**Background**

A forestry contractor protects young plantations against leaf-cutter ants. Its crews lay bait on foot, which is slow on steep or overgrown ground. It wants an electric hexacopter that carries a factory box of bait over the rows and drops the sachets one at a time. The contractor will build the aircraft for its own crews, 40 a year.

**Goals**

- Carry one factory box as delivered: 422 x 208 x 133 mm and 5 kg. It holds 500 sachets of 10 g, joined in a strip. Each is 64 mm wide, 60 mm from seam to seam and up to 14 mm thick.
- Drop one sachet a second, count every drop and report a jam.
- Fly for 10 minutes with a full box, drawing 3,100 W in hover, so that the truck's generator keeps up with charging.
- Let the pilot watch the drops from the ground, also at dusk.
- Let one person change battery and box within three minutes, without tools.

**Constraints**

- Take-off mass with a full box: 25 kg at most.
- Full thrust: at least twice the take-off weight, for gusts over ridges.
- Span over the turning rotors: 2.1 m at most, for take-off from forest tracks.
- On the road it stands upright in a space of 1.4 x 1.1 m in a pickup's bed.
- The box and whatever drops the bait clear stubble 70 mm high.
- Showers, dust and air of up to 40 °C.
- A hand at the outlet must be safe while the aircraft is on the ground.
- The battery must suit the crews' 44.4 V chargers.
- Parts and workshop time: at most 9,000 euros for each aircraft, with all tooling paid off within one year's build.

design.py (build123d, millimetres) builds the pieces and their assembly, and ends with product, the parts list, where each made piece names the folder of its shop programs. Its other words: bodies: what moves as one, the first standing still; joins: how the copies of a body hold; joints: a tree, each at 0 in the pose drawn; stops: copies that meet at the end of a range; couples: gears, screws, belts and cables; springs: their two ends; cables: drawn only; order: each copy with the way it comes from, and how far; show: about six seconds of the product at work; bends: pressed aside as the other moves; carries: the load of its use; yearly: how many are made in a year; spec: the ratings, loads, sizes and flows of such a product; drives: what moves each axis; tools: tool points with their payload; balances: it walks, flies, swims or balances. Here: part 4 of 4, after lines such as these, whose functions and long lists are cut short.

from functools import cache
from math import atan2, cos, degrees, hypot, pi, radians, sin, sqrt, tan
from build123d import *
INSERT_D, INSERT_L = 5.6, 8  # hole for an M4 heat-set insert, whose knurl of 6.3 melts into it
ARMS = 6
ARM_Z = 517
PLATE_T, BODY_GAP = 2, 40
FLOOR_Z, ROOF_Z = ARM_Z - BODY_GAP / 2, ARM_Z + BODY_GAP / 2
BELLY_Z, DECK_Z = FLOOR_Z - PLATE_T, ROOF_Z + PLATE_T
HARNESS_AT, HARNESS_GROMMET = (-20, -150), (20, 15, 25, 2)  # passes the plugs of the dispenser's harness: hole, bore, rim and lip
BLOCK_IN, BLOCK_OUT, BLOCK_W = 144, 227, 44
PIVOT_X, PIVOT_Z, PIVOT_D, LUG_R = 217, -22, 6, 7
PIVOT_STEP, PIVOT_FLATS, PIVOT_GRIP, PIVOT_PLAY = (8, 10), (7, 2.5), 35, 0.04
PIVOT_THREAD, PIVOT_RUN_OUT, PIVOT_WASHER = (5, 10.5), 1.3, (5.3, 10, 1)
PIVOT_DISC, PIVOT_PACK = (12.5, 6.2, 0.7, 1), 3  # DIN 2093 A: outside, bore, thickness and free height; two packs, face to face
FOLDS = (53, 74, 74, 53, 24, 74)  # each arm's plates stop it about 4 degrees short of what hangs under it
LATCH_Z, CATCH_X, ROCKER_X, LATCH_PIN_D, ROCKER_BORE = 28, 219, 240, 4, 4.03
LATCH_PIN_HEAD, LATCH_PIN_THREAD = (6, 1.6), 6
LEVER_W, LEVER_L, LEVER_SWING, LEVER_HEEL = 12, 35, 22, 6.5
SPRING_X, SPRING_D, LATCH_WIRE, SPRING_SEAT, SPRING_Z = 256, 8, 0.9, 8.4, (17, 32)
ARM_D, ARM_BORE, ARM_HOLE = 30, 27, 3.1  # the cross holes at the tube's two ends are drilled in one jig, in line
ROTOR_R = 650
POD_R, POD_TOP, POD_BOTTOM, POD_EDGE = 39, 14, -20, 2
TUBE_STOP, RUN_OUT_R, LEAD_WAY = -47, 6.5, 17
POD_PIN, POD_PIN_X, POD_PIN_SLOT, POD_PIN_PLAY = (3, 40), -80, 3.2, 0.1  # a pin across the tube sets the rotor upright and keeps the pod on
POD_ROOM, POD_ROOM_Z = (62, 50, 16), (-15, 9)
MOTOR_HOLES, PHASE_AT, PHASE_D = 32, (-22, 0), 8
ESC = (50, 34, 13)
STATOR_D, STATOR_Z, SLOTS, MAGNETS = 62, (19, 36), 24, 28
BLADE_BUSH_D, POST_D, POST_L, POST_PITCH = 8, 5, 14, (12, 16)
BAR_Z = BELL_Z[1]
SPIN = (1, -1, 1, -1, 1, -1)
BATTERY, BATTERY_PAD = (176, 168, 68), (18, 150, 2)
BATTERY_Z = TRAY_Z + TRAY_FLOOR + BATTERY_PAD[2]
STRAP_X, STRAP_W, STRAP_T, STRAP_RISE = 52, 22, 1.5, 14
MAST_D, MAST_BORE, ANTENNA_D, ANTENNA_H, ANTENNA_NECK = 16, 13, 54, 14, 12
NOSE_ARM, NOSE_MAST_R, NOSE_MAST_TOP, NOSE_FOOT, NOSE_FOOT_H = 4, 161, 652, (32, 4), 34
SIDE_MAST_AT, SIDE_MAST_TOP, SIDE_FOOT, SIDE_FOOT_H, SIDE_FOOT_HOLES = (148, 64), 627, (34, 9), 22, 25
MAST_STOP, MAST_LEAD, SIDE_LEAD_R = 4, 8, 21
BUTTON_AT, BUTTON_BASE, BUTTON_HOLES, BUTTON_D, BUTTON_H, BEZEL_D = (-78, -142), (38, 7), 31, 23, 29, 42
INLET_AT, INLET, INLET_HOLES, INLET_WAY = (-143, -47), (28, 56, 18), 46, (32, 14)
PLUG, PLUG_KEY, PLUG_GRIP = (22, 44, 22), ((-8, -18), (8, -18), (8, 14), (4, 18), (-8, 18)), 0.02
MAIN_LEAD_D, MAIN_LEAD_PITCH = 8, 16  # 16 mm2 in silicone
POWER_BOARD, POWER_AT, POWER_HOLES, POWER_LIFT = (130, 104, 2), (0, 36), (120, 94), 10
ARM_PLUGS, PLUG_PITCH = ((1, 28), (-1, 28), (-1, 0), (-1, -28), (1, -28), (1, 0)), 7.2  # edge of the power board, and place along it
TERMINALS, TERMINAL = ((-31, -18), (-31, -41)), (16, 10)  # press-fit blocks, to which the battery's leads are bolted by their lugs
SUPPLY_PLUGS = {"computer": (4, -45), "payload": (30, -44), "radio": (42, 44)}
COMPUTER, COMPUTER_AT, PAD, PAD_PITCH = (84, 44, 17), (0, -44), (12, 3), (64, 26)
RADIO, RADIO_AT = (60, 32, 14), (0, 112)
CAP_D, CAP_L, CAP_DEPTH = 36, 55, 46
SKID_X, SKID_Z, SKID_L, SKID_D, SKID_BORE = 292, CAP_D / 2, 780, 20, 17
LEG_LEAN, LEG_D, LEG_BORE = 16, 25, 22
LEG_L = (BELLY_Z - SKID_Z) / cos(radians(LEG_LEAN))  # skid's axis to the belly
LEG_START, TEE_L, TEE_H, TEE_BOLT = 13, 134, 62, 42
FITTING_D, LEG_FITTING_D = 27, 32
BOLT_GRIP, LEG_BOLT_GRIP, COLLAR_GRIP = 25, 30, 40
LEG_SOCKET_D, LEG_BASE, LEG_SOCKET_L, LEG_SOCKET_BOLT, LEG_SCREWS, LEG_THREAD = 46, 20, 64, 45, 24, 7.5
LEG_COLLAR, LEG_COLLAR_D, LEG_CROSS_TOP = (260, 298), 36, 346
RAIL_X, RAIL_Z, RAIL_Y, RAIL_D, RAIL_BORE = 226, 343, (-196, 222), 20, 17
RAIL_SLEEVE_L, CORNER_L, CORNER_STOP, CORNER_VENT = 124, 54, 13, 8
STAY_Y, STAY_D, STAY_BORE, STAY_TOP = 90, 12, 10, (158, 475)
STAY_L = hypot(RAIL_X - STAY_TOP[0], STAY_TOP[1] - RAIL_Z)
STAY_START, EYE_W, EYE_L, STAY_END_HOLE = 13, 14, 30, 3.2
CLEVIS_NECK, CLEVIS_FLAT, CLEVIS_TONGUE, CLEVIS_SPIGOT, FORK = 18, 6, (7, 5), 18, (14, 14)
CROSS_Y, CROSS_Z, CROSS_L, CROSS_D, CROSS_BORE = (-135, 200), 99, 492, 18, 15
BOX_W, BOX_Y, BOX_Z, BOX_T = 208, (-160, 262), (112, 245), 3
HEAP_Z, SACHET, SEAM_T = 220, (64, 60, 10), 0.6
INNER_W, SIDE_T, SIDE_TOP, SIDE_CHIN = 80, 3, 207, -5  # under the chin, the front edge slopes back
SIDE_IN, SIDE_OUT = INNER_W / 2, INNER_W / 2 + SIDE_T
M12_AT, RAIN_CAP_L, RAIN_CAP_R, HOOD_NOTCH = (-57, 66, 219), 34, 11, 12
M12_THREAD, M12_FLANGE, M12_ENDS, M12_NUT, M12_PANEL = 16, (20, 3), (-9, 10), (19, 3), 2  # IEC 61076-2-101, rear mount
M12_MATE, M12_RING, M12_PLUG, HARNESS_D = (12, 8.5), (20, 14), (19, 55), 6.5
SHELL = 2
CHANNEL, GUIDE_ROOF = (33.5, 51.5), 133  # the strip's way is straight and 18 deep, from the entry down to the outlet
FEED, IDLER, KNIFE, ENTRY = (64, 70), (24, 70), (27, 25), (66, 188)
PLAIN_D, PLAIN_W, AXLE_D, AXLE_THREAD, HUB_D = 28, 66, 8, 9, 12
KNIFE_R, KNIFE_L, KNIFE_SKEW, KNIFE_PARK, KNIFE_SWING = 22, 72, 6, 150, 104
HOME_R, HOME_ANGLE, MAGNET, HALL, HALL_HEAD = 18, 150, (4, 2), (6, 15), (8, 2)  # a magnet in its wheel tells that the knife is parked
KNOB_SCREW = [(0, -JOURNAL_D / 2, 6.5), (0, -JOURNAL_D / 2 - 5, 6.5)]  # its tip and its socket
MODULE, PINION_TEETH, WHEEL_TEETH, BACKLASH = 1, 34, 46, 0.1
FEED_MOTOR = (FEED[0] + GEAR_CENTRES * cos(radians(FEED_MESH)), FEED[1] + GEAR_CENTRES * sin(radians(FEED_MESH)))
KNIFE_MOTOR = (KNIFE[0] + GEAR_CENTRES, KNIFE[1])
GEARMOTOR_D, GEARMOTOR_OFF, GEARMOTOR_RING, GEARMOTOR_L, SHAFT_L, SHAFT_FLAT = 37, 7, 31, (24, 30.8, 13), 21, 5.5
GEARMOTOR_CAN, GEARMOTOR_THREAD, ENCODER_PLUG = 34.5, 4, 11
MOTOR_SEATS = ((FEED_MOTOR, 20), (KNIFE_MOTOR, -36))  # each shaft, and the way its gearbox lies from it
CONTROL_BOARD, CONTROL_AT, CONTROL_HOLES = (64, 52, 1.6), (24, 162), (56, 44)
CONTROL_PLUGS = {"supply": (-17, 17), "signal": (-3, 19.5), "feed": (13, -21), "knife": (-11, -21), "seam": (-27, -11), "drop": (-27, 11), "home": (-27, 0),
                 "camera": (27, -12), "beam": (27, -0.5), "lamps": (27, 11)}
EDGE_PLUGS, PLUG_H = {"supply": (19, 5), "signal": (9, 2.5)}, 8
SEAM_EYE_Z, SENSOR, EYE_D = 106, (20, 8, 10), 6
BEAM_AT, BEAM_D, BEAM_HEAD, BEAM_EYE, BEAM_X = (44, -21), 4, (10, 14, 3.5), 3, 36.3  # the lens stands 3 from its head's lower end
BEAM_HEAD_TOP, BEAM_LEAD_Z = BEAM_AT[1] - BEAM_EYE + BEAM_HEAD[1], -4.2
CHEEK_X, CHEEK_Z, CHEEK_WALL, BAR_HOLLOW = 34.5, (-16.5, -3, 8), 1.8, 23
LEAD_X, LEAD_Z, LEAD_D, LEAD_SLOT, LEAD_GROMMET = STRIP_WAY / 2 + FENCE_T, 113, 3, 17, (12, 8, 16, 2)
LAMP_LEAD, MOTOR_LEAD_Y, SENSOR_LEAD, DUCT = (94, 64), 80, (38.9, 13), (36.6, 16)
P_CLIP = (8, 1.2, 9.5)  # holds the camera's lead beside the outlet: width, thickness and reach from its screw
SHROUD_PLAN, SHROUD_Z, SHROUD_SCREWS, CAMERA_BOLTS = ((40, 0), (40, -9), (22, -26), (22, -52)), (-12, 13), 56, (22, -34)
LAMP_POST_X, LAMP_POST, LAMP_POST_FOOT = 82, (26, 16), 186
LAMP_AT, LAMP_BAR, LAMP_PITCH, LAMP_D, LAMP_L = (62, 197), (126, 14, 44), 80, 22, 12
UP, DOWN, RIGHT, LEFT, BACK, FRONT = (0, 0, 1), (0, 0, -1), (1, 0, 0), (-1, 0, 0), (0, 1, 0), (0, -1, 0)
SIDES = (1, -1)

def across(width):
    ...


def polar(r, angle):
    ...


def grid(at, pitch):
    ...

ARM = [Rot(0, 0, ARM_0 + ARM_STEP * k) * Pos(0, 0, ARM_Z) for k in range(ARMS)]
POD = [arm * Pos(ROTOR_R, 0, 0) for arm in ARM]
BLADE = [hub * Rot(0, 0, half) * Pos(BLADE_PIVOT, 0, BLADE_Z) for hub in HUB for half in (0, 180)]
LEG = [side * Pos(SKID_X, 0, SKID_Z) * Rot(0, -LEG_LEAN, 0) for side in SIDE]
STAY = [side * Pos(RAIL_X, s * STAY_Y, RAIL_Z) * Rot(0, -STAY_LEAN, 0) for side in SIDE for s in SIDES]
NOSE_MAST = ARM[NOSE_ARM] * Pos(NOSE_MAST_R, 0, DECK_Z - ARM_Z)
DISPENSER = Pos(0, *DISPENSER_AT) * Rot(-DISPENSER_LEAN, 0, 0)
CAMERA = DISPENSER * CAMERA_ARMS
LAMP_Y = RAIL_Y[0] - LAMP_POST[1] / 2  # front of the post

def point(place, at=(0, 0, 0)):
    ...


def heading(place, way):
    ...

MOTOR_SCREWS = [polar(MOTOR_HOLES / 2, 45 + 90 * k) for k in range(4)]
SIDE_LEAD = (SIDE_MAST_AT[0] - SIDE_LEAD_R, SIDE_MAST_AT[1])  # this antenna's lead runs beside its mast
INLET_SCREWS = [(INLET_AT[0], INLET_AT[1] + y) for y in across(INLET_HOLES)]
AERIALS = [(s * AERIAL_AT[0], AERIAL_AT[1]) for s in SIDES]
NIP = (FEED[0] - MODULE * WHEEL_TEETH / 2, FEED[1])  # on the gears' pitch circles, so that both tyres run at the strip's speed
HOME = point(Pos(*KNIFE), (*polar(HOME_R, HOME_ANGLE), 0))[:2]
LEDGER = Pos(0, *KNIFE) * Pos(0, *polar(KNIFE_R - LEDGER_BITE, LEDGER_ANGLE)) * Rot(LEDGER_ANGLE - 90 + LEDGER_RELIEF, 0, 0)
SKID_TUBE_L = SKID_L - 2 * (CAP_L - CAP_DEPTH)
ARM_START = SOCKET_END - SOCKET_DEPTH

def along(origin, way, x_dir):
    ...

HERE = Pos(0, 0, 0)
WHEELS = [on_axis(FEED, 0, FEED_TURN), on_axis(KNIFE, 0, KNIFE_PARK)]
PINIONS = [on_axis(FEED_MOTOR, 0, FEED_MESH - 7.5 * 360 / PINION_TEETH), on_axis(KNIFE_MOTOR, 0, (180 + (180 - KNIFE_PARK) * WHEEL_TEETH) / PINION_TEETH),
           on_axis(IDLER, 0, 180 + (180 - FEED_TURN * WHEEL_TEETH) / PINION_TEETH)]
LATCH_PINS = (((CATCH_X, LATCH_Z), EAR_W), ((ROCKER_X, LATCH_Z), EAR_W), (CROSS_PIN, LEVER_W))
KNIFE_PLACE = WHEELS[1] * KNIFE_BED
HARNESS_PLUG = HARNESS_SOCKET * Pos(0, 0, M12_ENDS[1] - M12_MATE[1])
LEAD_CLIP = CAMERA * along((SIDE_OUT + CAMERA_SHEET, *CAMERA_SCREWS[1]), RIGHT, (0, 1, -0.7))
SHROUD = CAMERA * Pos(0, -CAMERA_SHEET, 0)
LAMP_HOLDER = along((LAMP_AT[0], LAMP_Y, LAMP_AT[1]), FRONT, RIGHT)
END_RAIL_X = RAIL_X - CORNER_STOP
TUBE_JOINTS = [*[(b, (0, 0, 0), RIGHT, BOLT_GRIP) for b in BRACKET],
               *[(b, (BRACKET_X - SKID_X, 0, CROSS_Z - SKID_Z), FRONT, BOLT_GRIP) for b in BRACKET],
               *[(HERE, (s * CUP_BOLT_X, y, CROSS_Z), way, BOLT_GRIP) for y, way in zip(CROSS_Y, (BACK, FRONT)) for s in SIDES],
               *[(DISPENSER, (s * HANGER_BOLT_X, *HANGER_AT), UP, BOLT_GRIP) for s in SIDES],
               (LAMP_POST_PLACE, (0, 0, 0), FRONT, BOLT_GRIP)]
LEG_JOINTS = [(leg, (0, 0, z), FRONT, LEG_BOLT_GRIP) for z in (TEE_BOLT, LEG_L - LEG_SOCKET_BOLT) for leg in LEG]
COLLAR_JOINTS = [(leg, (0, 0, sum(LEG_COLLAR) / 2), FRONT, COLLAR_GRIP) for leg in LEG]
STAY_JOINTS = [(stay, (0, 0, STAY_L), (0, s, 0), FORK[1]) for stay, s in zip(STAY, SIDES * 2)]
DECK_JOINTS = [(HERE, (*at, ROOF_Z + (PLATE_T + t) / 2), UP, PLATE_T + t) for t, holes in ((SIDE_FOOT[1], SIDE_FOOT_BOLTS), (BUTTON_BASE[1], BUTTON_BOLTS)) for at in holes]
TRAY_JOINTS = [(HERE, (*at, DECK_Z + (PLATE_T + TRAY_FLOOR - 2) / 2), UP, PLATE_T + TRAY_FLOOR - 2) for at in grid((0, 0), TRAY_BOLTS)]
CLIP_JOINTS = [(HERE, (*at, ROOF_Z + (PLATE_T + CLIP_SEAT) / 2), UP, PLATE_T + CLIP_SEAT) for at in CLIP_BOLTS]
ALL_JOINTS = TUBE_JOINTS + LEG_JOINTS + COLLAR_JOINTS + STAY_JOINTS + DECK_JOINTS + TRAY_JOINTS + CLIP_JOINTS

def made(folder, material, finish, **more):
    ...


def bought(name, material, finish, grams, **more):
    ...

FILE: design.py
def tapped(d, holes, male=False):
    return [{"male": male, "d": d, "pitch": {3: 0.5, 4: 0.7, 5: 0.8, 6: 1, 12: 1, 16: 1.5}[d], "from": list(a), "to": list(b)} for a, b in holes]


def carbon_tube(d, inside, length):
    grams = round(pi / 4 * (d * d - inside * inside) * length * 0.00155)
    return bought(f"carbon fibre tube {d} x {inside} x {length:.0f}", "carbon fibre", "#1c1c1e plastic", grams)


def ids(name, *numbers):
    return [f"{name}-{n}" for n in numbers]


def run(name, first, last):
    return ids(name, *range(first, last + 1))


def of(name, k, each=1):
    """The copies of a piece that belong to arm k."""
    return run(name, k * each + 1, (k + 1) * each)


def blades(k):
    return of("Blade CCW" if SPIN[k] > 0 else "Blade CW", SPIN[:k].count(SPIN[k]), 2)


def stop_plates(k):
    return of(STOP_PLATES[FOLDS[k]], FOLDS[:k].count(FOLDS[k]), 2)


STOP_PLATES = {FOLDS[NOSE_ARM]: "Nose stop plate", FOLDS[0]: "Short stop plate", FOLDS[1]: "Long stop plate"}
LAMINATE, ALLOY, NYLON, STAINLESS = "phenolic laminate", "aluminium 6061-T6", "PA12", "stainless steel 303"
BLACK, ANODISED, GREEN, PALE = "#222224 plastic", "#1e1e20 anodised", "#12b545 plastic", "#cfd6ae plastic"
OUTRUNNER = "brushless outrunner motor 6218, 180 KV, 44.4 V, 2.4 kW peak"
BAIT, SACHET_STUFF = "factory box of 500 bait sachets, 5 kg", "non-woven cellulose fabric"
KNOB_UNIT = "control knob with set screw, 30 x 18, 6 mm shaft, aluminium"
M12_SOCKET_UNIT = "circular connector M12 A, 12 pins, panel, rear mount, 30 V, 1.5 A, IP67"
M12_PLUG_UNIT = "circular cable plug M12 A, 12 pins, straight, 30 V, 1.5 A, IP67"
GEARMOTORS = {"Feed motor": "gear motor 37 mm, 12 V, 60 rpm, 0.5 N m, encoder", "Knife motor": "gear motor 37 mm, 12 V, 100 rpm, 0.35 N m, encoder"}
# Screws in metal get threadlocker. Bolts through carbon tube are only snugged, and held by their lock nuts.
STANDARD = {
    "ISO7380 M3x5": ("Latch screw",), "ISO7380 M3x6": ("Tube screw", "Board screw", "Ledger blade screw", "Gearmotor screw"),
    "ISO7380 M3x8": ("Belly screw", "Deck screw", "Inlet screw", "Housing screw", "Knife screw", "Ledger screw", "Camera screw"),
    "ISO7380 M3x10": ("Hatch screw", "Tray bolt", "Clip bolt"),
    "ISO7380 M3x16": ("Deck bolt",), "ISO7380 M3x20": ("Stay bolt",), "ISO7380 M3x30": ("Propeller screw", "Tube bolt"),
    "ISO7380 M4x10": ("Axle screw", "Hanger screw", "Face screw"), "ISO7380 M4x12": ("Motor screw",), "ISO7380 M4x25": ("Blade screw",),
    "ISO4762 M3x12": ("Socket screw",), "ISO4762 M3x18": ("Pod clamp screw",), "ISO4762 M3x20": ("Pod screw",), "ISO4762 M3x35": ("Leg bolt",),
    "ISO4762 M3x45": ("Collar bolt",), "ISO4762 M4x50": ("Gear screw",), "ISO4026 M3x4": ("Set screw",), "ISO10511 M3": ("Lock nut", "Pod clamp nut"), "ISO7040 M5": ("Pivot nut",),
    "ISO7089 M5": ("Pivot washer",), "ISO4035 M6": ("Aerial nut",), "ISO2338 3x40": ("Pod pin",), "MAGNET 4x2": ("Home magnet",),
    "TAPPING 2.9x13": ("Side screw", "Cover screw", "Bracket screw", "Lamp screw"), "TAPPING 2.9x16": ("Lead clip screw",),
    "TAPPING 2.9x9.5": ("Hood screw", "Guide screw", "Control screw", "Shroud screw", "Mast screw")}
MADE = {
    (LAMINATE, BLACK): ("Bottom plate", "Top plate", "Hatch", "Side wall", "Right side", "Left side", "Face plate", "Pivot bush"), (LAMINATE, PALE): ("Tray strip",),
    (ALLOY, ANODISED): ("Hinge block", "Arm socket", "Latch lever", "Pod top", "Pod base", "Blade bridge", "Leg socket", "Feed housing", "Knife housing", "Idler housing",
                        "Ledger bar"),
    ("aluminium 7075-T6", ANODISED): ("Latch hook", "Blade bar"), (ALLOY, "aluminium"): ("Blade post", "Feed roller", "Idler roller", "Wheel", "Stay end", "Gear spacer"),
    ("aluminium 6063-T6", "#1fae3f anodised"): ("Tray angle",), ("aluminium 5052-H32", "aluminium"): ("Camera bracket",),
    ("alloy steel 42CrMo4", "nickel"): ("Pivot pin",), (STAINLESS, "stainless steel"): ("Entry axle", "Knife rotor"), ("stainless steel 420", "stainless steel"): ("Knife", "Ledger"),
    ("stainless steel 304", "stainless steel"): ("Latch spring", "Pressure washer", *STOP_PLATES.values()),
    ("phosphor bronze", "bronze"): ("Blade bush",), ("brass C360", "brass"): ("Pinion",),
    ("acetal (POM)", "white plastic"): ("Plain roller",), ("PTFE", BLACK): ("Thrust washer",),
    ("rubber EPDM", "black rubber"): ("Skid cap",), ("foam", "black foam"): ("Tyre", "Idler tyre"), ("FR4", "green plastic"): ("Power board", "Control board"),
    (NYLON, BLACK): ("Battery tray", "Nose mast foot", "Side mast foot", "Leg cross", "Tray bracket", "Front right cup", "Front left cup", "Rear right cup",
                     "Rear left cup", "Rail corner", "Stay eye", "Stay fork", "Lamp post", "Lamp holder", "Hanger", "Rear guide", "Hood", "Gear cover",
                     "Camera shroud"), (NYLON, GREEN): ("Tee", "Button base"), (NYLON, PALE): ("Front guide",)}
pieces = {name: made(name.lower().replace(" ", "_"), *kind) for kind, names in MADE.items() for name in names}
pieces |= {name: {"bought": size, "finish": "stainless steel"} for size, names in STANDARD.items() for name in names}
pieces["Ledger"]["flexible"] = True
pieces["Pivot pin"]["threads"] = tapped(PIVOT_THREAD[0], [((0, 0, -PIVOT_GRIP - PIVOT_RUN_OUT), (0, 0, -PIVOT_GRIP - PIVOT_THREAD[1]))], male=True)
pieces |= {
    **{name: bought("heat-set insert M4 x 8 for a 5.6 hole, knurled, brass", "brass", "brass", 1, threads=tapped(4, [((0, 0, 0), (0, 0, -INSERT_L))]))
       for name in ("Fork insert", "Hanger insert", "Face insert")},
    **{name: bought(f"binding post 4 x {length}, M3, stainless", "stainless steel", "stainless steel", round(0.1 * length, 1),
                    threads=tapped(3, [((0, 0, -length), (0, 0, LATCH_PIN_THREAD - length))])) for name, (_, length) in zip(("Catch pin", "Rocker pin", "Hook pin"), LATCH_PINS)},
    "Gear pin": bought("slotted spring pin ISO 8752 3 x 24, heavy duty, 6.32 kN", "stainless spring steel", "stainless steel", 0.8, flexible=True),
    "Ledger pin": bought("slotted spring pin ISO 8752 2 x 10, heavy duty, 2.82 kN", "stainless spring steel", "stainless steel", 0.15, flexible=True),
    **{f"Bearing {ring} ring": bought("ball bearing 686-2RS, 6 x 13 x 5, stainless, sealed on both sides", "stainless steel", "stainless steel", grams)
       for ring, grams in (("outer", 2.9), ("inner", 1))},
    "End cap": bought("soft end cap over 18 mm tube, 22 deep", "TPE", "black rubber", 3),
    "Deck clip": bought("cable tie saddle 14 x 9, for M3, nylon", "pa66", "black plastic", 0.5),
    "Feed knob": bought(KNOB_UNIT, "aluminium", ANODISED, 30.8, threads=tapped(4, [KNOB_SCREW])),
    "Knob screw": bought(KNOB_UNIT, "steel", "blackened steel", 0.37, threads=tapped(4, [KNOB_SCREW], male=True)),
    "Home switch": bought("Hall switch in a 6 mm barrel, 5 V", "PBT", BLACK, 1.5),
    "Standoff": bought("hexagon standoff M3 x 40, female-female, aluminium", "aluminium", "#b3261e paint", 2.4, threads=tapped(3, [((0, 0, 0), (0, 0, BODY_GAP))])),
    "Board standoff": bought("hexagon standoff M3 x 10, female-female, 5.5 across flats, brass", "brass", "brass", 1.76,
                             threads=tapped(3, [((0, 0, z), (0, 0, POWER_LIFT / 2)) for z in (0, POWER_LIFT)])),
    "Pivot spring": bought("disc spring DIN 2093 A, 12.5 x 6.2 x 0.7, 660 N, zinc flake", "spring steel 51CrV4", "zinc steel", 0.51, flexible=True),
    "Blade spring": bought("disc spring DIN 2093 C, 16 x 8.2 x 0.4, 154 N, zinc flake", "spring steel 51CrV4", "zinc steel", 0.47, flexible=True),
    "Grommet": bought("rubber grommet for a 20 mm hole, 20 x 15, 2 mm panel", "rubber", "black rubber", 1.99, flexible=True),
    "Lead grommet": bought("rubber grommet for a 12 mm hole, 12 x 8, 3 mm panel", "rubber", "black rubber", 1.03, flexible=True),
    "Lead clip": bought("nylon P-clip 3 mm, 8 wide, M3, black", "pa6", "black plastic", 0.4),
    "Harness socket": bought(M12_SOCKET_UNIT, "brass, nickel plated", "nickel", 20.7,
                             threads=tapped(M12_THREAD, [((0, 0, 0), (0, 0, M12_ENDS[1]))], male=True) + tapped(M12_MATE[0], [((0, 0, 1), (0, 0, M12_ENDS[1]))])),
    "Socket nut": bought(M12_SOCKET_UNIT, "brass, nickel plated", "nickel", 2.8, threads=tapped(M12_THREAD, [((0, 0, 0), (0, 0, M12_NUT[1]))])),
    "Harness plug": bought(M12_PLUG_UNIT, "pa66", "black plastic", 9.5),
    "Plug ring": bought(M12_PLUG_UNIT, "brass, nickel plated", "nickel", 13.5, threads=tapped(M12_MATE[0], [((0, 0, 0), (0, 0, M12_MATE[1]))], male=True)),
    "Arm tube": carbon_tube(ARM_D, ARM_BORE, ROTOR_R + TUBE_STOP - ARM_START), "Leg": carbon_tube(LEG_D, LEG_BORE, LEG_L - LEG_BASE - LEG_START),
    "Skid": carbon_tube(SKID_D, SKID_BORE, SKID_TUBE_L), "Cross tube": carbon_tube(CROSS_D, CROSS_BORE, CROSS_L),
    "Side rail": carbon_tube(RAIL_D, RAIL_BORE, RAIL_Y[1] - RAIL_Y[0] - 2 * CORNER_STOP), "Stay": carbon_tube(STAY_D, STAY_BORE, STAY_L - CLEVIS_NECK - STAY_START),
    **{name: carbon_tube(RAIL_D, RAIL_BORE, 2 * END_RAIL_X) for name in ("Front rail", "Rear rail")},
    **{name: carbon_tube(MAST_D, MAST_BORE, top - ANTENNA_H - DECK_Z - MAST_STOP) for name, top in (("Nose mast", NOSE_MAST_TOP), ("Side mast", SIDE_MAST_TOP))},
    "Motor base": bought(OUTRUNNER, "aluminium", ANODISED, 60, threads=tapped(4, [((*at, POD_TOP), (*at, POD_TOP + 8)) for at in MOTOR_SCREWS])),
    "Motor winding": bought(OUTRUNNER, "copper", "copper", 185), "Motor bearing": bought(OUTRUNNER, "steel", "steel", 7),
    "Motor bell": bought(OUTRUNNER, "aluminium", "#2a2a2c paint", 125, threads=tapped(3, [((*at, BAR_Z), (*at, BAR_Z - 7)) for at in grid((0, 0), POST_PITCH)])),
    "Speed controller": bought("field-oriented speed controller, potted, 12S 80 A", "epoxy", "black plastic", 55),
    **{f"Blade {hand}": bought(f"folding propeller blade 24 x 8 inch, {hand}", "carbon-filled nylon", "#3a3a3c plastic", 41) for hand in ("CCW", "CW")},
    "Battery": bought("lithium polymer battery pack 12S 44.4 V 16 Ah 25C, with protection and thermistor", "lithium polymer", "#1a1a1a plastic", 4300),
    **{name: bought("webbing strap 22 x 600 with buckle", "webbing", "#28282c fabric", 16, flexible=True) for name in ("Battery strap", "Lead strap")},
    "Battery pad": bought("self-adhesive anti-slip foam strip 18 x 150 x 2", "foam", "black foam", 0.6),
    "Battery socket": bought("anti-spark panel socket, 2 poles, 300 A", "PA6", BLACK, 55, threads=tapped(3, [((0, y - INLET_AT[1], 0), (0, y - INLET_AT[1], 8)) for _, y in INLET_SCREWS])),
    "Battery plug": bought("anti-spark plug, 2 poles, 300 A", "PA6", BLACK, 45),
    "Antenna": bought("GNSS antenna with compass, 54 mm, 5 V 0.5 W", "ASA", "#303032 plastic", 36),
    "Arming button": bought("arming push button with lamp and buzzer, 5 V", "ABS", BLACK, 14), "Button bezel": bought("arming push button with lamp and buzzer, 5 V", "aluminium", "aluminium", 8),
    "Flight computer": bought("flight computer with three inertial units and barometer, 5 V 3 W", "aluminium", "#e07a1f paint", 78),
    "Damping pad": bought("self-adhesive damping pad 12 x 12 x 3", "foam", "grey foam", 0.2),
    "Radio": bought("radio and video link air unit, 2.4 GHz, 12 V 4 W", "aluminium", "dark grey paint", 62),
    "Aerial": bought("rod aerial 2.4 GHz with M6 bulkhead", "TPE", BLACK, 9, threads=tapped(6, [((0, 0, 0), (0, 0, 8))], male=True)),
    "Lamp": bought("sealed LED lamp 22 mm, 12 V 3 W", "aluminium", "chrome", 11),

    "Camera": bought("video camera with transmitter, 12 V 3 W", "aluminium", "#262628 paint", 105,
                     threads=tapped(3, [((s * CAMERA_BOLTS[0] / 2, CAMERA_BOLTS[1], SHROUD_Z[1] - 3), (s * CAMERA_BOLTS[0] / 2, CAMERA_BOLTS[1], SHROUD_Z[1] - 10)) for s in SIDES])),
    "Optical sensor": bought("reflective optical sensor module, 5 V", "PC", BLACK, 2),
    **{f"Barrier {end}": bought(f"through-beam optical sensor, flat {end} 10 x 14 x 3.5, 5 V", "PC", BLACK, 1) for end in ("sender", "receiver")},
    **{name: bought(kind, "steel", "zinc steel", 170, threads=tapped(3, [((x, y - GEARMOTOR_OFF, 0), (x, y - GEARMOTOR_OFF, -GEARMOTOR_THREAD)) for x, y in (polar(GEARMOTOR_RING / 2, a) for a in range(30, 360, 60))])) for name, kind in GEARMOTORS.items()},
    **{f"{name} shaft": bought(kind, "steel", "steel", 7) for name, kind in GEARMOTORS.items()},
    "Bait box": bought(BAIT, "card", "#b8946a paint", 230, prop=True), "Sachets": bought(BAIT, SACHET_STUFF, "white paint", 4930, prop=True),
    "Sachet strip": bought(BAIT, SACHET_STUFF, "white paint", 70, prop=True)}

# ---- What moves
BLADE_FOLD = (-95, 121)  # back onto the motor's bell, forward onto a post
GEAR_RATIO = WHEEL_TEETH / PINION_TEETH
bodies, joints, stops, springs, drives, joins = {"frame": []}, [], [], [], [], []


def hinge(name, on, place, at, axis, **more):
    joints.append({"name": name, "type": "hinge", "on": on, "moves": name, "at": point(place, at), "axis": heading(place, axis), **more})


def stop(joint, at, *between):
    stops.append({"joint": joint, "at": at, "between": list(between)})


def join(how, *pairs):
    joins.extend([a, b, how] for a, b in pairs)


def owned(k, counts):
    return [copy for name, each in counts.items() for copy in of(name, k, each)]


for k, fold in enumerate(FOLDS):
    n = k + 1
    arm, latch, rotor = f"arm {n}", f"latch {n}", f"rotor {n}"
    socket, tube, hook, lever, catch, base, bell = (f"{name}-{n}" for name in ("Arm socket", "Arm tube", "Latch hook", "Latch lever", "Catch pin", "Motor base", "Motor bell"))
    bodies[arm] = owned(k, {"Arm socket": 1, "Pivot bush": 2, "Rocker pin": 1, "Latch spring": 1, "Socket screw": 2, "Tube screw": 2, "Arm tube": 1, "Pod top": 1, "Pod base": 1,
                            "Pod clamp screw": 4, "Pod clamp nut": 4, "Pod screw": 2, "Speed controller": 1, "Motor base": 1, "Motor winding": 1, "Motor bearing": 2, "Motor screw": 4,
                            "Pod pin": 1}) + [f"Latch screw-{3 * k + 2}"]
    bodies[latch] = owned(k, {"Latch hook": 1, "Latch lever": 1, "Hook pin": 1}) + [f"Latch screw-{3 * k + 3}"]
    bodies[rotor] = owned(k, {"Motor bell": 1, "Blade bar": 1, "Blade bridge": 1, "Blade post": 4, "Propeller screw": 4, "Blade bush": 2, "Thrust washer": 4,
                              "Pressure washer": 2, "Blade spring": 4, "Blade screw": 2})
    hinge(arm, "frame", ARM[k], (PIVOT_X, 0, PIVOT_Z), BACK, range=[0, fold], after={latch: LEVER_SWING}, holds_by=[hook, catch])
    stop(arm, 0, socket, f"Hinge block-{n}")
    stop(arm, fold, socket, stop_plates(k)[0])
    hinge(latch, arm, ARM[k], (ROCKER_X, 0, LATCH_Z), BACK, range=[0, LEVER_SWING])
    stop(latch, 0, hook, catch)
    stop(latch, LEVER_SWING, lever, socket)
    springs.append({"copy": f"Latch spring-{n}", "from": [arm, point(ARM[k], (SPRING_X, 0, SPRING_Z[0]))], "to": [latch, point(ARM[k], (SPRING_X, 0, SPRING_Z[1]))]})
    hinge(rotor, arm, POD[k], (0, 0, BAR_Z), (0, 0, SPIN[k]))
    drives.append({"joint": rotor, "by": [base, bell], "rated": 1.5, "peak": 3, "speed": 5500 * 6})
    for i, blade in enumerate(blades(k), 2 * k):
        bodies[f"blade {i + 1}"] = [blade]
        hinge(f"blade {i + 1}", rotor, BLADE[i], (0, 0, 0), (0, 0, SPIN[k]), range=list(BLADE_FOLD), holds_by=[f"Thrust washer-{2 * i + 2}", blade])
    join("clamp", (socket, tube), (f"Pod top-{n}", tube), (f"Pod base-{n}", tube))
    join("press", *[(bush, socket) for bush in of("Pivot bush", k, 2)], (f"Rocker pin-{n}", socket), (catch, f"Hinge block-{n}"), (f"Hook pin-{n}", lever), (f"Hook pin-{n}", hook))
    join("glue", (f"Speed controller-{n}", f"Pod base-{n}"))  # heat-conducting adhesive

bodies |= {"feed": ["Feed roller-1", "Tyre-1", "Wheel-1", "Set screw-1", "Feed knob-1", "Knob screw-1", *ids("Bearing inner ring", 1, 4)],
           "knife": ["Knife rotor-1", "Knife-1", *run("Knife screw", 1, 3), "Wheel-2", "Set screw-2", "Home magnet-1", *ids("Bearing inner ring", 2, 5)],
           "idler": ["Idler roller-1", "Idler tyre-1", "Pinion-3", "Set screw-5", *ids("Bearing inner ring", 3, 6)],
           "feed pinion": ["Pinion-1", "Set screw-3", "Feed motor shaft-1"], "knife pinion": ["Pinion-2", "Set screw-4", "Knife motor shaft-1"],
           "entry roller": ["Plain roller-1"]}
for name, at, axis in (("feed", FEED, RIGHT), ("feed pinion", FEED_MOTOR, RIGHT), ("idler", IDLER, RIGHT), ("knife pinion", KNIFE_MOTOR, LEFT), ("entry roller", ENTRY, RIGHT)):
    hinge(name, "frame", DISPENSER, (0, *at), axis)
hinge("knife", "frame", DISPENSER, (0, *KNIFE), LEFT, range=[0, KNIFE_SWING])
couples = [{"follows": "feed pinion", "drive": "feed", "ratio": -GEAR_RATIO, "between": ["Pinion-1", "Wheel-1"]},
           {"follows": "knife pinion", "drive": "knife", "ratio": -GEAR_RATIO, "between": ["Pinion-2", "Wheel-2"]},
           {"follows": "idler", "drive": "feed", "ratio": -GEAR_RATIO, "between": ["Pinion-3", "Wheel-1"]}]
# The peaks are what the gear motors give at their drivers' limit of 1.4 A.
drives += [{"joint": "feed", "by": ["Feed motor-1", "Feed motor shaft-1"], "rated": 0.64, "peak": 1.5, "speed": 60 * 6 / GEAR_RATIO},
           {"joint": "knife", "by": ["Knife motor-1", "Knife motor shaft-1"], "rated": 0.45, "peak": 1, "speed": 100 * 6 / GEAR_RATIO}]

# ---- What is bonded or pressed
CUPS = [f"{end} {side} cup-1" for end in ("Front", "Rear") for side in ("right", "left")]
HOUSINGS, ROLLERS = ("Feed housing", "Knife housing", "Idler housing"), ("Feed roller-1", "Knife rotor-1", "Idler roller-1")
for i in range(2):
    n = i + 1
    join("glue", (f"Tee-{n}", f"Skid-{n}"), (f"Leg cross-{n}", f"Side rail-{n}"), *[(eye, f"Side rail-{n}") for eye in of("Stay eye", i, 2)],
         *[(f"Tray angle-{n}", cup) for cup in CUPS[i::2]], *[(f"Tray strip-{n}", cup) for cup in CUPS[2 * i:2 * n]], (f"Lamp-{n}", "Lamp holder-1"),
         (f"Battery pad-{n}", "Battery tray-1"))
    join("press", *[(cap, f"Skid-{n}") for cap in of("Skid cap", i, 2)], *zip(of("End cap", i, 2), run("Cross tube", 1, 2)))
    join("press", (f"Gear pin-{n}", f"Tee-{n}"), (f"Gear pin-{n}", f"Skid-{n}"), *[(pin, "Ledger bar-1") for pin in of("Ledger pin", i, 2)])
    for pin, sleeve in zip(run("Gear pin", 4 * i + 3, 4 * i + 6), [f"Leg cross-{n}"] * 2 + of("Stay eye", i, 2)):
        join("press", (pin, sleeve), (pin, f"Side rail-{n}"))
    for j, (housing, roller) in enumerate(zip(HOUSINGS, ROLLERS), 3 * i + 1):
        join("glue", (f"Bearing outer ring-{j}", f"{housing}-{n}"))  # retaining compound
        join("press", (f"Bearing inner ring-{j}", roller))  # a push fit against the shaft's shoulder
for n, rails in enumerate((("Side rail-2", "Front rail-1"), ("Side rail-1", "Front rail-1"), ("Side rail-1", "Rear rail-1"), ("Side rail-2", "Rear rail-1")), 1):
    join("glue", *[(f"Rail corner-{n}", rail) for rail in rails], (f"Stay-{n}", f"Stay eye-{n}"), (f"Stay end-{n}", f"Stay-{n}"))
    join("glue", (f"Damping pad-{n}", "Bottom plate-1"), (f"Damping pad-{n}", "Flight computer-1"))  # by their own adhesive faces
# the knurled inserts are melted in
join("press", *zip(run("Fork insert", 1, 4), run("Stay fork", 1, 4)), *[(insert, "Hanger-1") for insert in run("Hanger insert", 1, 6)], ("Face insert-1", "Front guide-1"))
join("glue", ("Nose mast-1", "Nose mast foot-1"), ("Side mast-1", "Side mast foot-1"), ("Antenna-1", "Nose mast-1"), ("Antenna-2", "Side mast-1"),
     ("Arming button-1", "Button base-1"), ("Hanger-1", "Front rail-1"), ("Lamp post-1", "Front rail-1"))
join("glue", ("Radio-1", "Bottom plate-1"))  # foam tape
join("glue", ("Tyre-1", "Feed roller-1"), ("Idler tyre-1", "Idler roller-1"), ("Home magnet-1", "Wheel-2"), ("Home switch-1", "Left side-1"))
join("glue", *[(sensor, "Front guide-1") for sensor in ("Optical sensor-1", "Barrier sender-1", "Barrier receiver-1")])
join("press", ("Grommet-1", "Bottom plate-1"), ("Lead grommet-1", "Right side-1"))  # buttoned into their holes
join("press", ("Battery plug-1", "Battery socket-1"))  # plugged in by hand and held by its contacts
join("tie", ("Battery strap-1", "Battery-1"), ("Lead strap-1", "Battery-1"))  # buckled
join("rests", *[("Bait box-1", cup) for cup in CUPS])


# ---- Order of assembly
def put(copies, way=None, travel=30):
    step = {"put": [copies] if isinstance(copies, str) else list(copies)}
    return step | {"from": list(way), "travel": travel} if way else step


def group(name, steps, way, travel=30):
    return [{"group": name, "steps": steps}, put("@" + name, way, travel)]


def against(way):
    return tuple(-v for v in way)


def bolted(name, listed, *numbers):
    """Each bolt from its side, its lock nut from the other."""
    steps = []
    for n in numbers:
        place, _, way, grip = listed[n - 1]
        steps += [put(f"{name}-{n}", heading(place, way), grip + 8), put(f"Lock nut-{ALL_JOINTS.index(listed[n - 1]) + 1}", against(heading(place, way)), 8)]
    return steps


def both_sides(name, each, travel=15):
    return [put(of(name, i, each), way, travel) for i, way in enumerate((RIGHT, LEFT))]


def skid_steps(i):
    ends = (FRONT, BACK)
    return [put(f"Skid-{i + 1}"), put(f"Tee-{i + 1}", FRONT, 460), put(f"Gear pin-{i + 1}", DOWN, 30), *[put(copy, way, 290) for copy, way in zip(of("Tray bracket", i, 2), ends)],
            *bolted("Tube bolt", TUBE_JOINTS, 2 * i + 1, 2 * i + 2), *[put(copy, way, CAP_L) for copy, way in zip(of("Skid cap", i, 2), ends)]]


def leg_steps(i):
    n, up = i + 1, heading(LEG[i], UP)
    return [put(f"Leg-{n}", up, 60), put(f"Leg cross-{n}", up, 230), put(f"Leg socket-{n}", up, 50), *bolted("Leg bolt", LEG_JOINTS, n, n + 2),
            *bolted("Collar bolt", COLLAR_JOINTS, n), put(f"Side rail-{n}", BACK, 260),
            *[put(f"Stay eye-{j + 1}", heading(STAY[j], (0, SIDES[j % 2], 0)), 135) for j in (2 * i, 2 * i + 1)], put(run("Gear pin", 4 * i + 3, 4 * i + 6), DOWN, 30)]


def stay_steps(j):
    n, up = j + 1, heading(STAY[j], UP)
    return [put(f"Stay-{n}", up, 25), put(f"Stay end-{n}", up, 25), put(f"Stay fork-{n}", UP, 20), put(f"Fork insert-{n}", UP, 10), *bolted("Stay bolt", STAY_JOINTS, n)]


def side_wall_steps(i):
    """A side plate of the dispenser with its bearings."""
    out = (SIDES[i], 0, 0)
    steps = [put(("Right side-1", "Left side-1")[i])]
    for j, name in enumerate(HOUSINGS, 3 * i + 1):
        steps += group(f"bearing {j}", [put(f"{name}-{i + 1}"), put([f"Bearing outer ring-{j}", f"Bearing inner ring-{j}"], against(out), 12)], out, 10)
    return steps + [put(of("Housing screw", i, 6), against(out), 12)]


def dispenser_steps():
    up, ahead = heading(DISPENSER, UP), heading(DISPENSER, FRONT)
    steps = side_wall_steps(1)
    for name in GEARMOTORS:
        steps.append(put([f"{name}-1", f"{name} shaft-1"], RIGHT))
    steps += [put(run("Gearmotor screw", 1, 6), LEFT, 10), put("Home switch-1", RIGHT, 20), put("Rear guide-1", RIGHT, 100)]
    steps += group("knife", [put("Knife rotor-1"), put("Knife-1", heading(KNIFE_PLACE, DOWN), 10), put(run("Knife screw", 1, 3), heading(KNIFE_PLACE, UP), 12)], RIGHT, 110)
    steps += group("front guide", [put("Front guide-1"), put("Face insert-1", ahead, 12), put("Optical sensor-1", ahead, 45), put("Barrier receiver-1", RIGHT, 10),
                                   put("Barrier sender-1", LEFT, 10), put("Control board-1", ahead, 35), put(run("Control screw", 1, 4), ahead, 45)], ahead, 60)
    steps += group("feed roller", [put("Feed roller-1"), put("Tyre-1", RIGHT, 85)], RIGHT, 130)
    steps += group("idler roller", [put("Idler roller-1"), put("Idler tyre-1", RIGHT, 85)], RIGHT, 110)
    under = heading(DISPENSER * LEDGER, DOWN)
    steps += group("ledger", [put("Ledger bar-1"), put("Ledger-1", under, 10), put(run("Ledger blade screw", 1, 4), under, 10)], RIGHT, 90)
    steps += [put("Entry axle-1", RIGHT, 100), put("Plain roller-1", RIGHT, 95),
              *group("right side", side_wall_steps(0), RIGHT, 20), put("Lead grommet-1", RIGHT, 10), *both_sides("Ledger pin", 2), *both_sides("Ledger screw", 1),
              *both_sides("Axle screw", 1), *both_sides("Guide screw", 2), put(run("Side screw", 1, 3), RIGHT, 15), put("Side screw-4", LEFT, 15)]
    # The hood's two leads are plugged into the board through the open face.
    socket = {"put": ["Harness socket-1"], "path": [[12 * v for v in ahead], [-30 * v for v in up]]}
    steps += [*group("hood", [put("Hood-1"), socket, put("Socket nut-1", against(ahead), 12)], up, 20), *both_sides("Hood screw", 1),
              put("Face plate-1", against(up), 230), put("Face screw-1", ahead, 15),
              put("Wheel-1", LEFT, 35), *group("knife wheel", [put("Wheel-2"), put("Home magnet-1", RIGHT, 10)], LEFT, 15)]
    for n, place in enumerate(WHEELS + PINIONS, 1):
        steps += [put(f"Pinion-{n - 2}", LEFT, 15)] * (n > 2) + [put(f"Set screw-{n}", heading(place, RIGHT), 8)]
    ahead, top = heading(CAMERA, FRONT), heading(CAMERA, UP)
    steps += group("camera", [put("Camera shroud-1"), put("Camera-1", against(top), 40), put(run("Camera screw", 1, 2), top, 12),
                              put("Camera bracket-1", against(ahead), 10), put(run("Shroud screw", 1, 2), against(ahead), 12)], ahead, 90)
    return steps + [put("Bracket screw-1", RIGHT, 15), put(run("Bracket screw", 2, 3), LEFT, 15), put("Lead clip-1", RIGHT, 10), put("Lead clip screw-1", RIGHT, 20),
                    put("Gear cover-1", LEFT, 45), put(run("Cover screw", 1, 3), LEFT, 15), put(["Feed knob-1", "Knob screw-1"], LEFT, 20)]


def arm_steps(k):
    n = k + 1
    out, left, right = (heading(ARM[k], way) for way in (RIGHT, BACK, FRONT))
    sides = lambda name: [put(copy, way, 10) for copy, way in zip(of(name, k, 2), (left, right))]
    washers, discs, (catch_screw, rocker_screw, hook_screw) = of("Thrust washer", k, 4), of("Blade spring", k, 4), of("Latch screw", k, 3)
    steps = [put(f"Arm socket-{n}"), *sides("Pivot bush"), put(f"Latch spring-{n}", UP, 10),
             *group(f"latch {n}", [put(f"Latch lever-{n}"), put(f"Latch hook-{n}", UP, 25), put(f"Hook pin-{n}", right, 15), put(hook_screw, left, 8)], UP, 20),
             put(f"Rocker pin-{n}", right, 25), put(rocker_screw, left, 8), put(f"Arm tube-{n}", out, 50), *sides("Tube screw"), put(of("Socket screw", k, 2), right, 20),
             put(f"Pod pin-{n}", right, 45),
             *group(f"motor {n}", [put(f"Pod top-{n}"), put(owned(k, {"Motor base": 1, "Motor winding": 1, "Motor bearing": 2, "Motor bell": 1}), UP, 10),
                                   put(of("Motor screw", k, 4), DOWN, 20)], UP, 20),
             *group(f"controller {n}", [put(f"Pod base-{n}"), put(f"Speed controller-{n}", UP, 20)], DOWN, 20),
             put(of("Pod clamp screw", k, 4), UP, 20), put(of("Pod clamp nut", k, 4), DOWN, 10), put(of("Pod screw", k, 2), DOWN, 25),
             put(f"Blade bar-{n}", UP, 10), put(of("Blade post", k, 4) + of("Blade bush", k, 2), UP, 10), put(washers[::2], UP, 15), put(blades(k), UP, 20),
             put(washers[1::2], UP, 10), put(of("Pressure washer", k, 2), UP, 10), put(discs[::2], UP, 10), put(discs[1::2], UP, 10),
             put(f"Blade bridge-{n}", UP, 10), put(of("Propeller screw", k, 4) + of("Blade screw", k, 2), UP, 35)]
    # Plates and springs go into the fork from below, dry, and the pin is pushed through them.
    return [*group(f"arm {n}", steps, out, 25), put(stop_plates(k), DOWN, 25), *[put(disc, DOWN, 20) for disc in of("Pivot spring", k, 2 * PIVOT_PACK)],
            put(f"Pivot pin-{n}", right, 60), put(f"Pivot washer-{n}", left, 10), put(f"Pivot nut-{n}", left, 10), put(f"Catch pin-{n}", right, 25), put(catch_screw, left, 8)]


# The gear is bonded with slow epoxy, which cures with the body screwed on. The hatch stays off until the leads of arms and dispenser are plugged in.
order = [*skid_steps(0), put(run("Cross tube", 1, 2), LEFT, 60), put(CUPS[::2], LEFT, 360), put(CUPS[1::2], LEFT, 195), *group("left skid", skid_steps(1), LEFT, 60),
         *bolted("Tube bolt", TUBE_JOINTS, *range(5, 13)), *both_sides("End cap", 2, 25), put(run("Tray angle", 1, 2), UP, 25), put(run("Tray strip", 1, 2), UP, 35), *leg_steps(0), *leg_steps(1),
         *group("front rail", [put("Front rail-1"), *group("hanger", [put("Hanger-1"), *both_sides("Hanger insert", 3)], RIGHT, 260),
                               put("Lamp post-1", RIGHT, 150), *bolted("Tube bolt", TUBE_JOINTS, 13, 14, 15),
                               put("Rail corner-1", LEFT, 45), put("Rail corner-2", RIGHT, 45), put("Lamp holder-1", FRONT, 10), put(run("Lamp screw", 1, 2), BACK, 25),
                               put(run("Lamp", 1, 2), FRONT, 15)], FRONT, 45),
         *group("rear rail", [put("Rear rail-1"), put("Rail corner-3", RIGHT, 45), put("Rail corner-4", LEFT, 45)], BACK, 45),
         *[step for j in range(4) for step in stay_steps(j)],
         *group("body", [put("Bottom plate-1"), put(run("Hinge block", 1, ARMS) + run("Standoff", 1, 2 * ARMS) + run("Board standoff", 1, 4), UP, 20),
                         put(run("Belly screw", 1, 8 * ARMS) + run("Board screw", 1, 4), DOWN, 12), put("Grommet-1", UP, 10), put(run("Aerial", 1, 2), DOWN, 12),
                         put(run("Aerial nut", 1, 2), UP, 10), put("Power board-1", UP, 35), put(run("Board screw", 5, 8), UP, 10), put(run("Damping pad", 1, 4) + ["Radio-1"], UP, 45),
                         put("Flight computer-1", UP, 45), put(run("Gear spacer", 1, 12) + run("Side wall", 1, ARMS), UP, 45),
                         *group("deck", [put("Top plate-1"), put(["Battery socket-1", "Nose mast foot-1", "Side mast foot-1", "Button base-1", *run("Deck clip", 1, 2)], UP, 10),
                                         put(run("Inlet screw", 1, 2) + run("Mast screw", 1, 3), DOWN, 12), *bolted("Deck bolt", DECK_JOINTS, *range(1, 7)),
                                         *bolted("Clip bolt", CLIP_JOINTS, 1, 2), put(["Arming button-1", "Button bezel-1"], UP, 10)], UP, 20),
                         put(run("Deck screw", 1, 7 * ARMS), UP, 15)], UP, 20),
         put(run("Gear screw", 1, 12), UP, 55), put(["Nose mast-1", "Side mast-1"], UP, 35), put(run("Antenna", 1, 2), UP, 15),
         *group("dispenser", dispenser_steps(), heading(DISPENSER, FRONT), 40), *both_sides("Hanger screw", 3),
         put(["Harness plug-1", "Plug ring-1"], heading(HARNESS_PLUG, UP), 12),
         *[step for k in range(ARMS) for step in arm_steps(k)],
         *group("hatch", [put("Hatch-1"), put("Battery tray-1", UP, 10), *bolted("Tray bolt", TRAY_JOINTS, 1, 2, 3, 4)], UP, 15), put(run("Hatch screw", 1, ARMS), UP, 12),
         put(run("Battery pad", 1, 2), UP, 30), put("Battery-1", UP, 30), {"put": ["Battery strap-1", "Lead strap-1"], "in_place": "threaded"}, put("Battery plug-1", UP, 15),
         {"put": ["Bait box-1", "Sachets-1"], "path": [[0, 0, 20], [0, 480, 0]]}, {"put": ["Sachet strip-1"], "in_place": "threaded"}]


# ---- Cables
def cable(d, colour, *stations):
    return {"d": d, "finish": f"{colour} rubber", "through": [list(station) for station in stations]}


def via(at, way, place=HERE, body="frame"):
    return body, point(place, at), heading(place, Vector(way).normalized())


def arm_cable(k, d, colour, y, *start):
    """In a wave through the hinge block, which is its slack for folding, and down the tube, under the pod's pin, to the speed controller."""
    body, bend = f"arm {k + 1}", 13
    wave = [via((BLOCK_IN + (n - 1) * bend, y, z), way, ARM[k]) for n, (z, way) in enumerate(((bend, RIGHT), (0, DOWN), (-bend, RIGHT), (0, UP), (bend, RIGHT)))]
    return cable(d, colour, *start, *wave, via((PIVOT_X - 6, y, -3), RIGHT, ARM[k]), via((ARM_START + 8, y, -1), RIGHT, ARM[k], body),
                 via((POD_PIN_X, y, -4.5), RIGHT, POD[k], body), via((-ESC[0] / 2, y, -5), RIGHT, POD[k], body))


def inside(*stations):
    return [via(at, way, DISPENSER) for at, way in stations]


BOARD_TOP = FLOOR_Z + POWER_LIFT + POWER_BOARD[2]
on_board = lambda x, y, up=0: (POWER_AT[0] + x, POWER_AT[1] + y, BOARD_TOP + up)
socket_at = lambda column, row: (COMPUTER_AT[0] + 13 * (column - 2.5), COMPUTER_AT[1] + row * (COMPUTER[1] / 2 - 7), FLOOR_Z + PAD[1] + COMPUTER[2] - 2)
HIGH = ROOF_Z - 8
# Rails:
#   44.4 V: battery (400 A), 70 A in hover, 300 A peak; 16 mm2 leads, 300 A anti-spark plug, bolted terminals, power board laid out for the peak;
#     the pack's protection trips only on a short circuit, above 450 A
#   44.4 V: power board to each speed controller, 12 A in hover, 50 A peak, 12 AWG; three phases from there to its motor
#   12 V 5 A: the payload's own regulator and 5 A fuse on the power board, 3.6 A at most; through the harness and its M12 plug (four contacts
#     of 1.5 A each way) to the control board with its two motor drivers (1.4 A each at most), camera (0.25 A) and lamps (0.5 A);
#     the plug's other four contacts carry the signal lead, whose ground shares the return
#   12 V: the radio's own fused regulator on the power board, 0.35 A, which a jam or a short in the payload can't pull down
#   5 V 3 A: two fused regulators on the power board, either enough; flight computer, both GNSS antennas, arming button
#   5 V: regulator on the control board; its processor, both motor encoders, the seam sensor, the light barrier, the knife's home switch
# Both boards are varnished against damp, and stand off the plates.
# The flight computer reaches each speed controller, which reports its current, and the control board by a signal lead. The arming button and
# the pilot's stop take the signal from all six controllers. The switch that feeds the dispenser's drivers closes only in flight, so arming on
# the ground moves nothing there. Besides, gates on the board brake the knife whenever the beam across the outlet is broken or its lead is off.
# The knife parks at its home switch, with its edge away from the outlet, and backs there when it jams.
cables = []
for k, (edge, y) in enumerate(ARM_PLUGS):
    for s, colour in zip(SIDES, ("red", "black")):
        cables.append(arm_cable(k, 4, colour, s * 2.2, via(on_board(edge * POWER_BOARD[0] / 2, y + edge * s * PLUG_PITCH / 2, 4), (edge, 0, 0))))
    x, y, z = socket_at((5, 2, 1, 0, 4, 4)[k], (1, 1, 1, -1, -1, 1)[k])
    cables.append(arm_cable(k, 2, "white", 5.4, via((x, y, z), UP), via((85, 0, HIGH - ARM_Z), RIGHT, ARM[k])))
    for turn in (0, 120, 240):
        x, y = PHASE_AT[0] + polar(1.8, turn)[0], PHASE_AT[1] + polar(1.8, turn)[1]
        cables.append(cable(3, "black", *[via((x, y, z), UP, POD[k], f"arm {k + 1}") for z in (POD_ROOM_Z[0] + ESC[2], STATOR_Z[0])]))
for s, colour, terminal in zip(SIDES, ("red", "black"), TERMINALS):
    top, (x, y), lane, lug = BATTERY_Z + BATTERY[2], (INLET_AT[0], INLET_AT[1] + s * MAIN_LEAD_PITCH / 2), 22 + s * 4.5, TERMINAL[1] + MAIN_LEAD_D / 2
    cables += [cable(MAIN_LEAD_D, colour, via((-12, lane, top), (-2, 0, 1)), via((-STRAP_X, lane - 4, top + 6), (-3, -1, 0)), via((-BATTERY[0] / 2 - 6, lane - 30, top + 3), (-3, -3, -1)),
                     via((x, y, DECK_Z + INLET[2] + PLUG[2]), (-2, -1.5, -3))),
               cable(MAIN_LEAD_D, colour, via((x, y, DECK_Z), DOWN), via((x + 28, y + 8, ARM_Z - 4), (3, 1.5, 0)), via(on_board(terminal[0] - 28, terminal[1] - 3, lug + 1), (3, 1, 0)),
                     via(on_board(*terminal, lug), RIGHT))]
nose_x, nose_y = point(NOSE_MAST)[:2]
for colour, (x, y), top, end in (("black", (nose_x, nose_y), NOSE_MAST_TOP - ANTENNA_H, socket_at(3, -1)), ("red", SIDE_LEAD, SIDE_MAST_TOP - ANTENNA_H, socket_at(5, -1)),
                                 ("black", BUTTON_AT, DECK_Z + 2, socket_at(1, -1))):
    way = (Vector(end[0] - x, end[1] - y)).normalized()
    cables.append(cable(2.5, colour, via((x, y, top), DOWN), via((x, y, ROOF_Z), DOWN), via(Vector(x, y, HIGH - 2) + way * 14, way), via(Vector(*end[:2], HIGH) - way * 14, way), via(end, DOWN)))
RADIO_TOP = FLOOR_Z + RADIO[2] - 2
cables += [cable(3, "black", via(on_board(*SUPPLY_PLUGS["computer"], 7), UP), via(socket_at(3, 1), DOWN)),
           cable(3, "black", via(on_board(*SUPPLY_PLUGS["radio"], 7), UP), via((RADIO_AT[0], RADIO_AT[1] - 9, RADIO_TOP), DOWN)),
           cable(2.5, "grey", via(socket_at(0, 1), UP), via((-20, 40, HIGH + 3), BACK), via((RADIO_AT[0] - 13, RADIO_AT[1] - 9, RADIO_TOP), DOWN)),
           *[cable(2, "black", via((s * RADIO[0] / 2, RADIO_AT[1], FLOOR_Z + 8), (s, 0, 0)), via((*at, BELLY_Z + 8), DOWN)) for s, at in zip(SIDES, AERIALS)]]
PART_SIDE, LEAD_BEND = CONTROL_AT[0] - CONTROL_BOARD[2], 3 * LEAD_D
plug = lambda name, high, up=0, aside=0: Vector(CONTROL_PLUGS[name][0] + aside, PART_SIDE - high, CONTROL_AT[1] + CONTROL_PLUGS[name][1] + up)
payload = lambda aside: on_board(SUPPLY_PLUGS["payload"][0] + aside, SUPPLY_PLUGS["payload"][1], 7)
# Under the belly the three leads run into one jacket, which hangs in a drip loop below its plug. The socket has short leads of its own.
JACKET = along((-39, -138, 440), (-0.4, 0.2, -1), (1, 2, 0))
cables.append(cable(HARNESS_D, "black", via((0, 0, 0), UP, JACKET), via((-49, -135, 415), (-0.35, 0, -1)), via((-56.5, -159, 391), (-0.1, -1, 0)), via((0, 0, M12_PLUG[1]), DOWN, HARNESS_PLUG)))
for turn, colour, start, name, aside in ((210, "red", payload(-1.5), "supply", 2), (90, "black", payload(1.5), "supply", -2), (330, "black", socket_at(2, -1), "signal", 0)):
    (dx, dy), (reach, high) = polar(2, turn), EDGE_PLUGS[name]
    x, y, end, notch = HARNESS_AT[0] + dx, HARNESS_AT[1] + dy, plug(name, high, reach, aside), M12_AT[1] - RAIN_CAP_L + HOOD_NOTCH / 2
    cables += [cable(3, colour, via(start, UP), via((x, y + 35, ARM_Z + 6), FRONT), via((x, y, BELLY_Z), DOWN), via((dx, -dy, 0), UP, JACKET)),
               cable(2.5, colour, *inside(((M12_AT[0] - dx, M12_AT[1] + M12_ENDS[0], M12_AT[2] + dy), FRONT), ((-SIDE_IN - SIDE_T / 2, notch - dx, SIDE_TOP + 4 + dy / 2), RIGHT),
                                          ((end.X - 4, end.Y + 9, SIDE_TOP + 3), (1, -2, -0.3)), (end, DOWN), (plug(name, high, 0, aside), DOWN)))]


def from_plug(name, way):
    """Straight out of an upright plug, and round until it lies along the face."""
    way = Vector(way).normalized()
    return (plug(name, PLUG_H), FRONT), (plug(name, PLUG_H + LEAD_BEND) + way * LEAD_BEND, way)


def to_the_back(name, way, lane, *rest):
    """From the control board through the slots in both guides."""
    z = LEAD_Z + lane
    return cable(LEAD_D, "black", *inside(*from_plug(name, way), ((LEAD_X - 4, 10, z + 5), (1, 1, -1.5)), ((LANE_X, CHANNEL[0] - 5, z), BACK), ((LANE_X, CHANNEL[1] + 4, z), BACK)), *rest)


def out_at_the_side(aside):
    """Down behind the tyre, and through the right side's grommet."""
    y, z = LAMP_LEAD[0] + aside, LAMP_LEAD[1]
    return inside(((LANE_X - 2, y - 14, 100 + aside), (-0.3, 1, -1)), ((LEAD_X - 10, y, 82), DOWN), ((SIDE_IN - SHELL, y, z), RIGHT), ((SIDE_OUT + SHELL, y, z), RIGHT))


def down_the_duct(name, way, y, *rest):
    return cable(2, "grey", *inside(*from_plug(name, way), ((LEAD_X - 2, y, 96), (0.2, 0, -1)), ((SENSOR_LEAD[0], y, 66), DOWN), ((SENSOR_LEAD[0], y, 2), DOWN), *rest))


def encoder(at, turn):
    y, z = polar(GEARMOTOR_OFF + ENCODER_PLUG, turn)
    return (sum(GEARMOTOR_L) - 3.5 - SIDE_IN, at[0] + y, at[1] + z), LEFT


LANE_X = LEAD_X + 1.6
lamp_back = lambda s: via((s * LAMP_PITCH / 2, 0, LAMP_BAR[1] + 5 - LAMP_L), UP, LAMP_HOLDER)
beam_head = lambda s: [((s * (BEAM_X + BEAM_HEAD[2] / 2), y, z), way) for y, z, way in ((BAR_HOLLOW + 1, BEAM_LEAD_Z, BACK), (BEAM_AT[0] - 6, BEAM_LEAD_Z, BACK), (BEAM_AT[0], BEAM_HEAD_TOP, DOWN))]

cables += [to_the_back("feed", (1, 0, -1.5), 6, *inside(((LANE_X, 76, LEAD_Z + 2), BACK), encoder(*MOTOR_SEATS[0]))),
           to_the_back("knife", (1, 0, -1), -6, *inside(((LANE_X, 76, 84), DOWN), ((LANE_X, 76, 44), DOWN), encoder(*MOTOR_SEATS[1]))),
           # the camera's lead runs down outside the right side plate, and crosses to the camera well ahead of the falling sachets
           to_the_back("camera", DOWN, -2, *out_at_the_side(-1.6), *inside(((SIDE_OUT + 14, LAMP_LEAD[0] - 3, LAMP_LEAD[1] - 13), (0, -0.2, -1))),
                       *[via((P_CLIP[2], y, P_CLIP[1] + LEAD_D / 2), FRONT, LEAD_CLIP) for y in across(P_CLIP[0])[::-1]], via((49, -362, 211), (0, -1, -0.2)),
                       via((47, -402, 208), (-0.15, -1, 0)), via((22, -438, 210), (-1, -0.9, 0.4)), via((0, CAMERA_BOLTS[1] - 9, SHROUD_Z[0] - 16), (0, 1, 1.5), SHROUD)),
           to_the_back("lamps", (-1, 0, -2), 2, *out_at_the_side(1.6), via((62, -240, 245), (0, 1, -0.5)), via((46, LAMP_Y + 14, 222), (-1, 0.6, -1)),
                       via((-LAMP_PITCH / 2, 0, -2), UP, LAMP_HOLDER), lamp_back(-1)),
           cable(3, "black", via((-LAMP_PITCH / 2, 1, LAMP_BAR[1] + 5 - LAMP_L), DOWN, LAMP_HOLDER), via((-LAMP_PITCH / 2, 1, -1), DOWN, LAMP_HOLDER), via((LAMP_POST_X - 30, LAMP_Y + 24, LAMP_AT[1]), RIGHT),
                 via((LAMP_POST_X + 10, LAMP_Y + 24, LAMP_AT[1]), RIGHT), lamp_back(1)),
           cable(2, "grey", *inside(*from_plug("seam", (1, 0, -1)), ((-5, 16, SEAM_EYE_Z + 22), (1, 2, -2)), ((0, CHANNEL[0] - SHELL - 4, SEAM_EYE_Z + SENSOR[2] / 2), DOWN))),
           down_the_duct("drop", (2, 0, -1), SENSOR_LEAD[1], *beam_head(1)),
           down_the_duct("beam", (-1, 0, -1), SENSOR_LEAD[1] - 3, ((LEAD_X - 3, 10, BEAM_LEAD_Z - 4), LEFT), ((6 - LEAD_X, 14, BEAM_LEAD_Z), LEFT), *beam_head(-1)),
           cable(2, "grey", *inside(*from_plug("home", (-1, 0, -3)), ((-LEAD_X + 4, 19, 112), (0, 0.3, -1)), ((-LEAD_X, 19, 92), (-0.3, -0.2, -1)), ((-SENSOR_LEAD[0], HOME[0], 66), DOWN),
                                    ((-SENSOR_LEAD[0], HOME[0], HOME[1] + HALL_HEAD[0] / 2), DOWN))),
           # a cord hangs between the right rail and its leg's collar
           cable(2.5, "black", via((RAIL_X + FITTING_D / 2, RAIL_SLEEVE_L / 2 - 4, RAIL_Z), (0.3, 0, -1)), via((0, COLLAR_GRIP / 2, sum(LEG_COLLAR) / 2 + 8), FRONT, LEG[0]))]

ROTORS = [f"rotor {k + 1}" for k in range(ARMS)]
FEED_STEP, ENTRY_STEP = (degrees(SACHET[1] / r) for r in (FEED[0] - NIP[0], PLAIN_D / 2))
KNIFE_CLEAR = 60  # this far from its park, the knife is still out of the strip's way
# One sachet a second: seconds, the share of a sachet that has been fed, and the knife's place. The strip stands only while the knife is in its way;
# at the end of its stroke the knife waits until the sachet has fallen through the beam.
CYCLE = ((0.15, 0.25, 0), (0.3, 0.75, 0), (0.15, 1, KNIFE_CLEAR), (0.12, 1, KNIFE_SWING), (0.16, 1, KNIFE_SWING), (0.12, 1, KNIFE_CLEAR))
show = [{"move": {"latch 6": LEVER_SWING, "blade 11": -88, "blade 12": 88}, "seconds": 0.6}, {"move": {"arm 6": FOLDS[5]}, "seconds": 0.8}, {"move": {"arm 6": 0}, "seconds": 0.8},
        {"move": {"latch 6": 0, "blade 11": 0, "blade 12": 0}, "seconds": 0.6}, {"light": True, "seconds": 0.2}]
WORK = [(seconds, n + share, knife) for n in range(3) for seconds, share, knife in CYCLE] + [(CYCLE[0][0], 3, 0)]
for k, (seconds, fed, knife) in enumerate(WORK, 1):
    spun = round(1000 * sum(step[0] for step in WORK[:k]))
    show.append({"move": {**dict.fromkeys(ROTORS, spun), "feed": FEED_STEP * fed, "entry roller": ENTRY_STEP * fed, "knife": knife}, "seconds": seconds, "steady": True})

product = {"name": "Bait drone", "yearly": 40, "pieces": pieces, "bodies": bodies, "joins": joins, "joints": joints, "stops": stops, "couples": couples,
           "springs": springs, "bends": [["Ledger-1", "Knife-1"]], "drives": drives, "cables": cables, "order": order, "show": show, "balances": True,
           "tools": [{"on": "Cross tube-1", "at": [0, sum(BOX_Y) / 2, BOX_Z[0]], "payload_kg": 5}], "carries": [{"on": CUPS, "newtons": 50}],
           "spec": {"grams": 17000, "volts": 44.4, "watts": 3100, "run_hours": 0.17, "loads": [{"on": "Motor base-1", "newtons": 100, "way": list(UP)}]}}
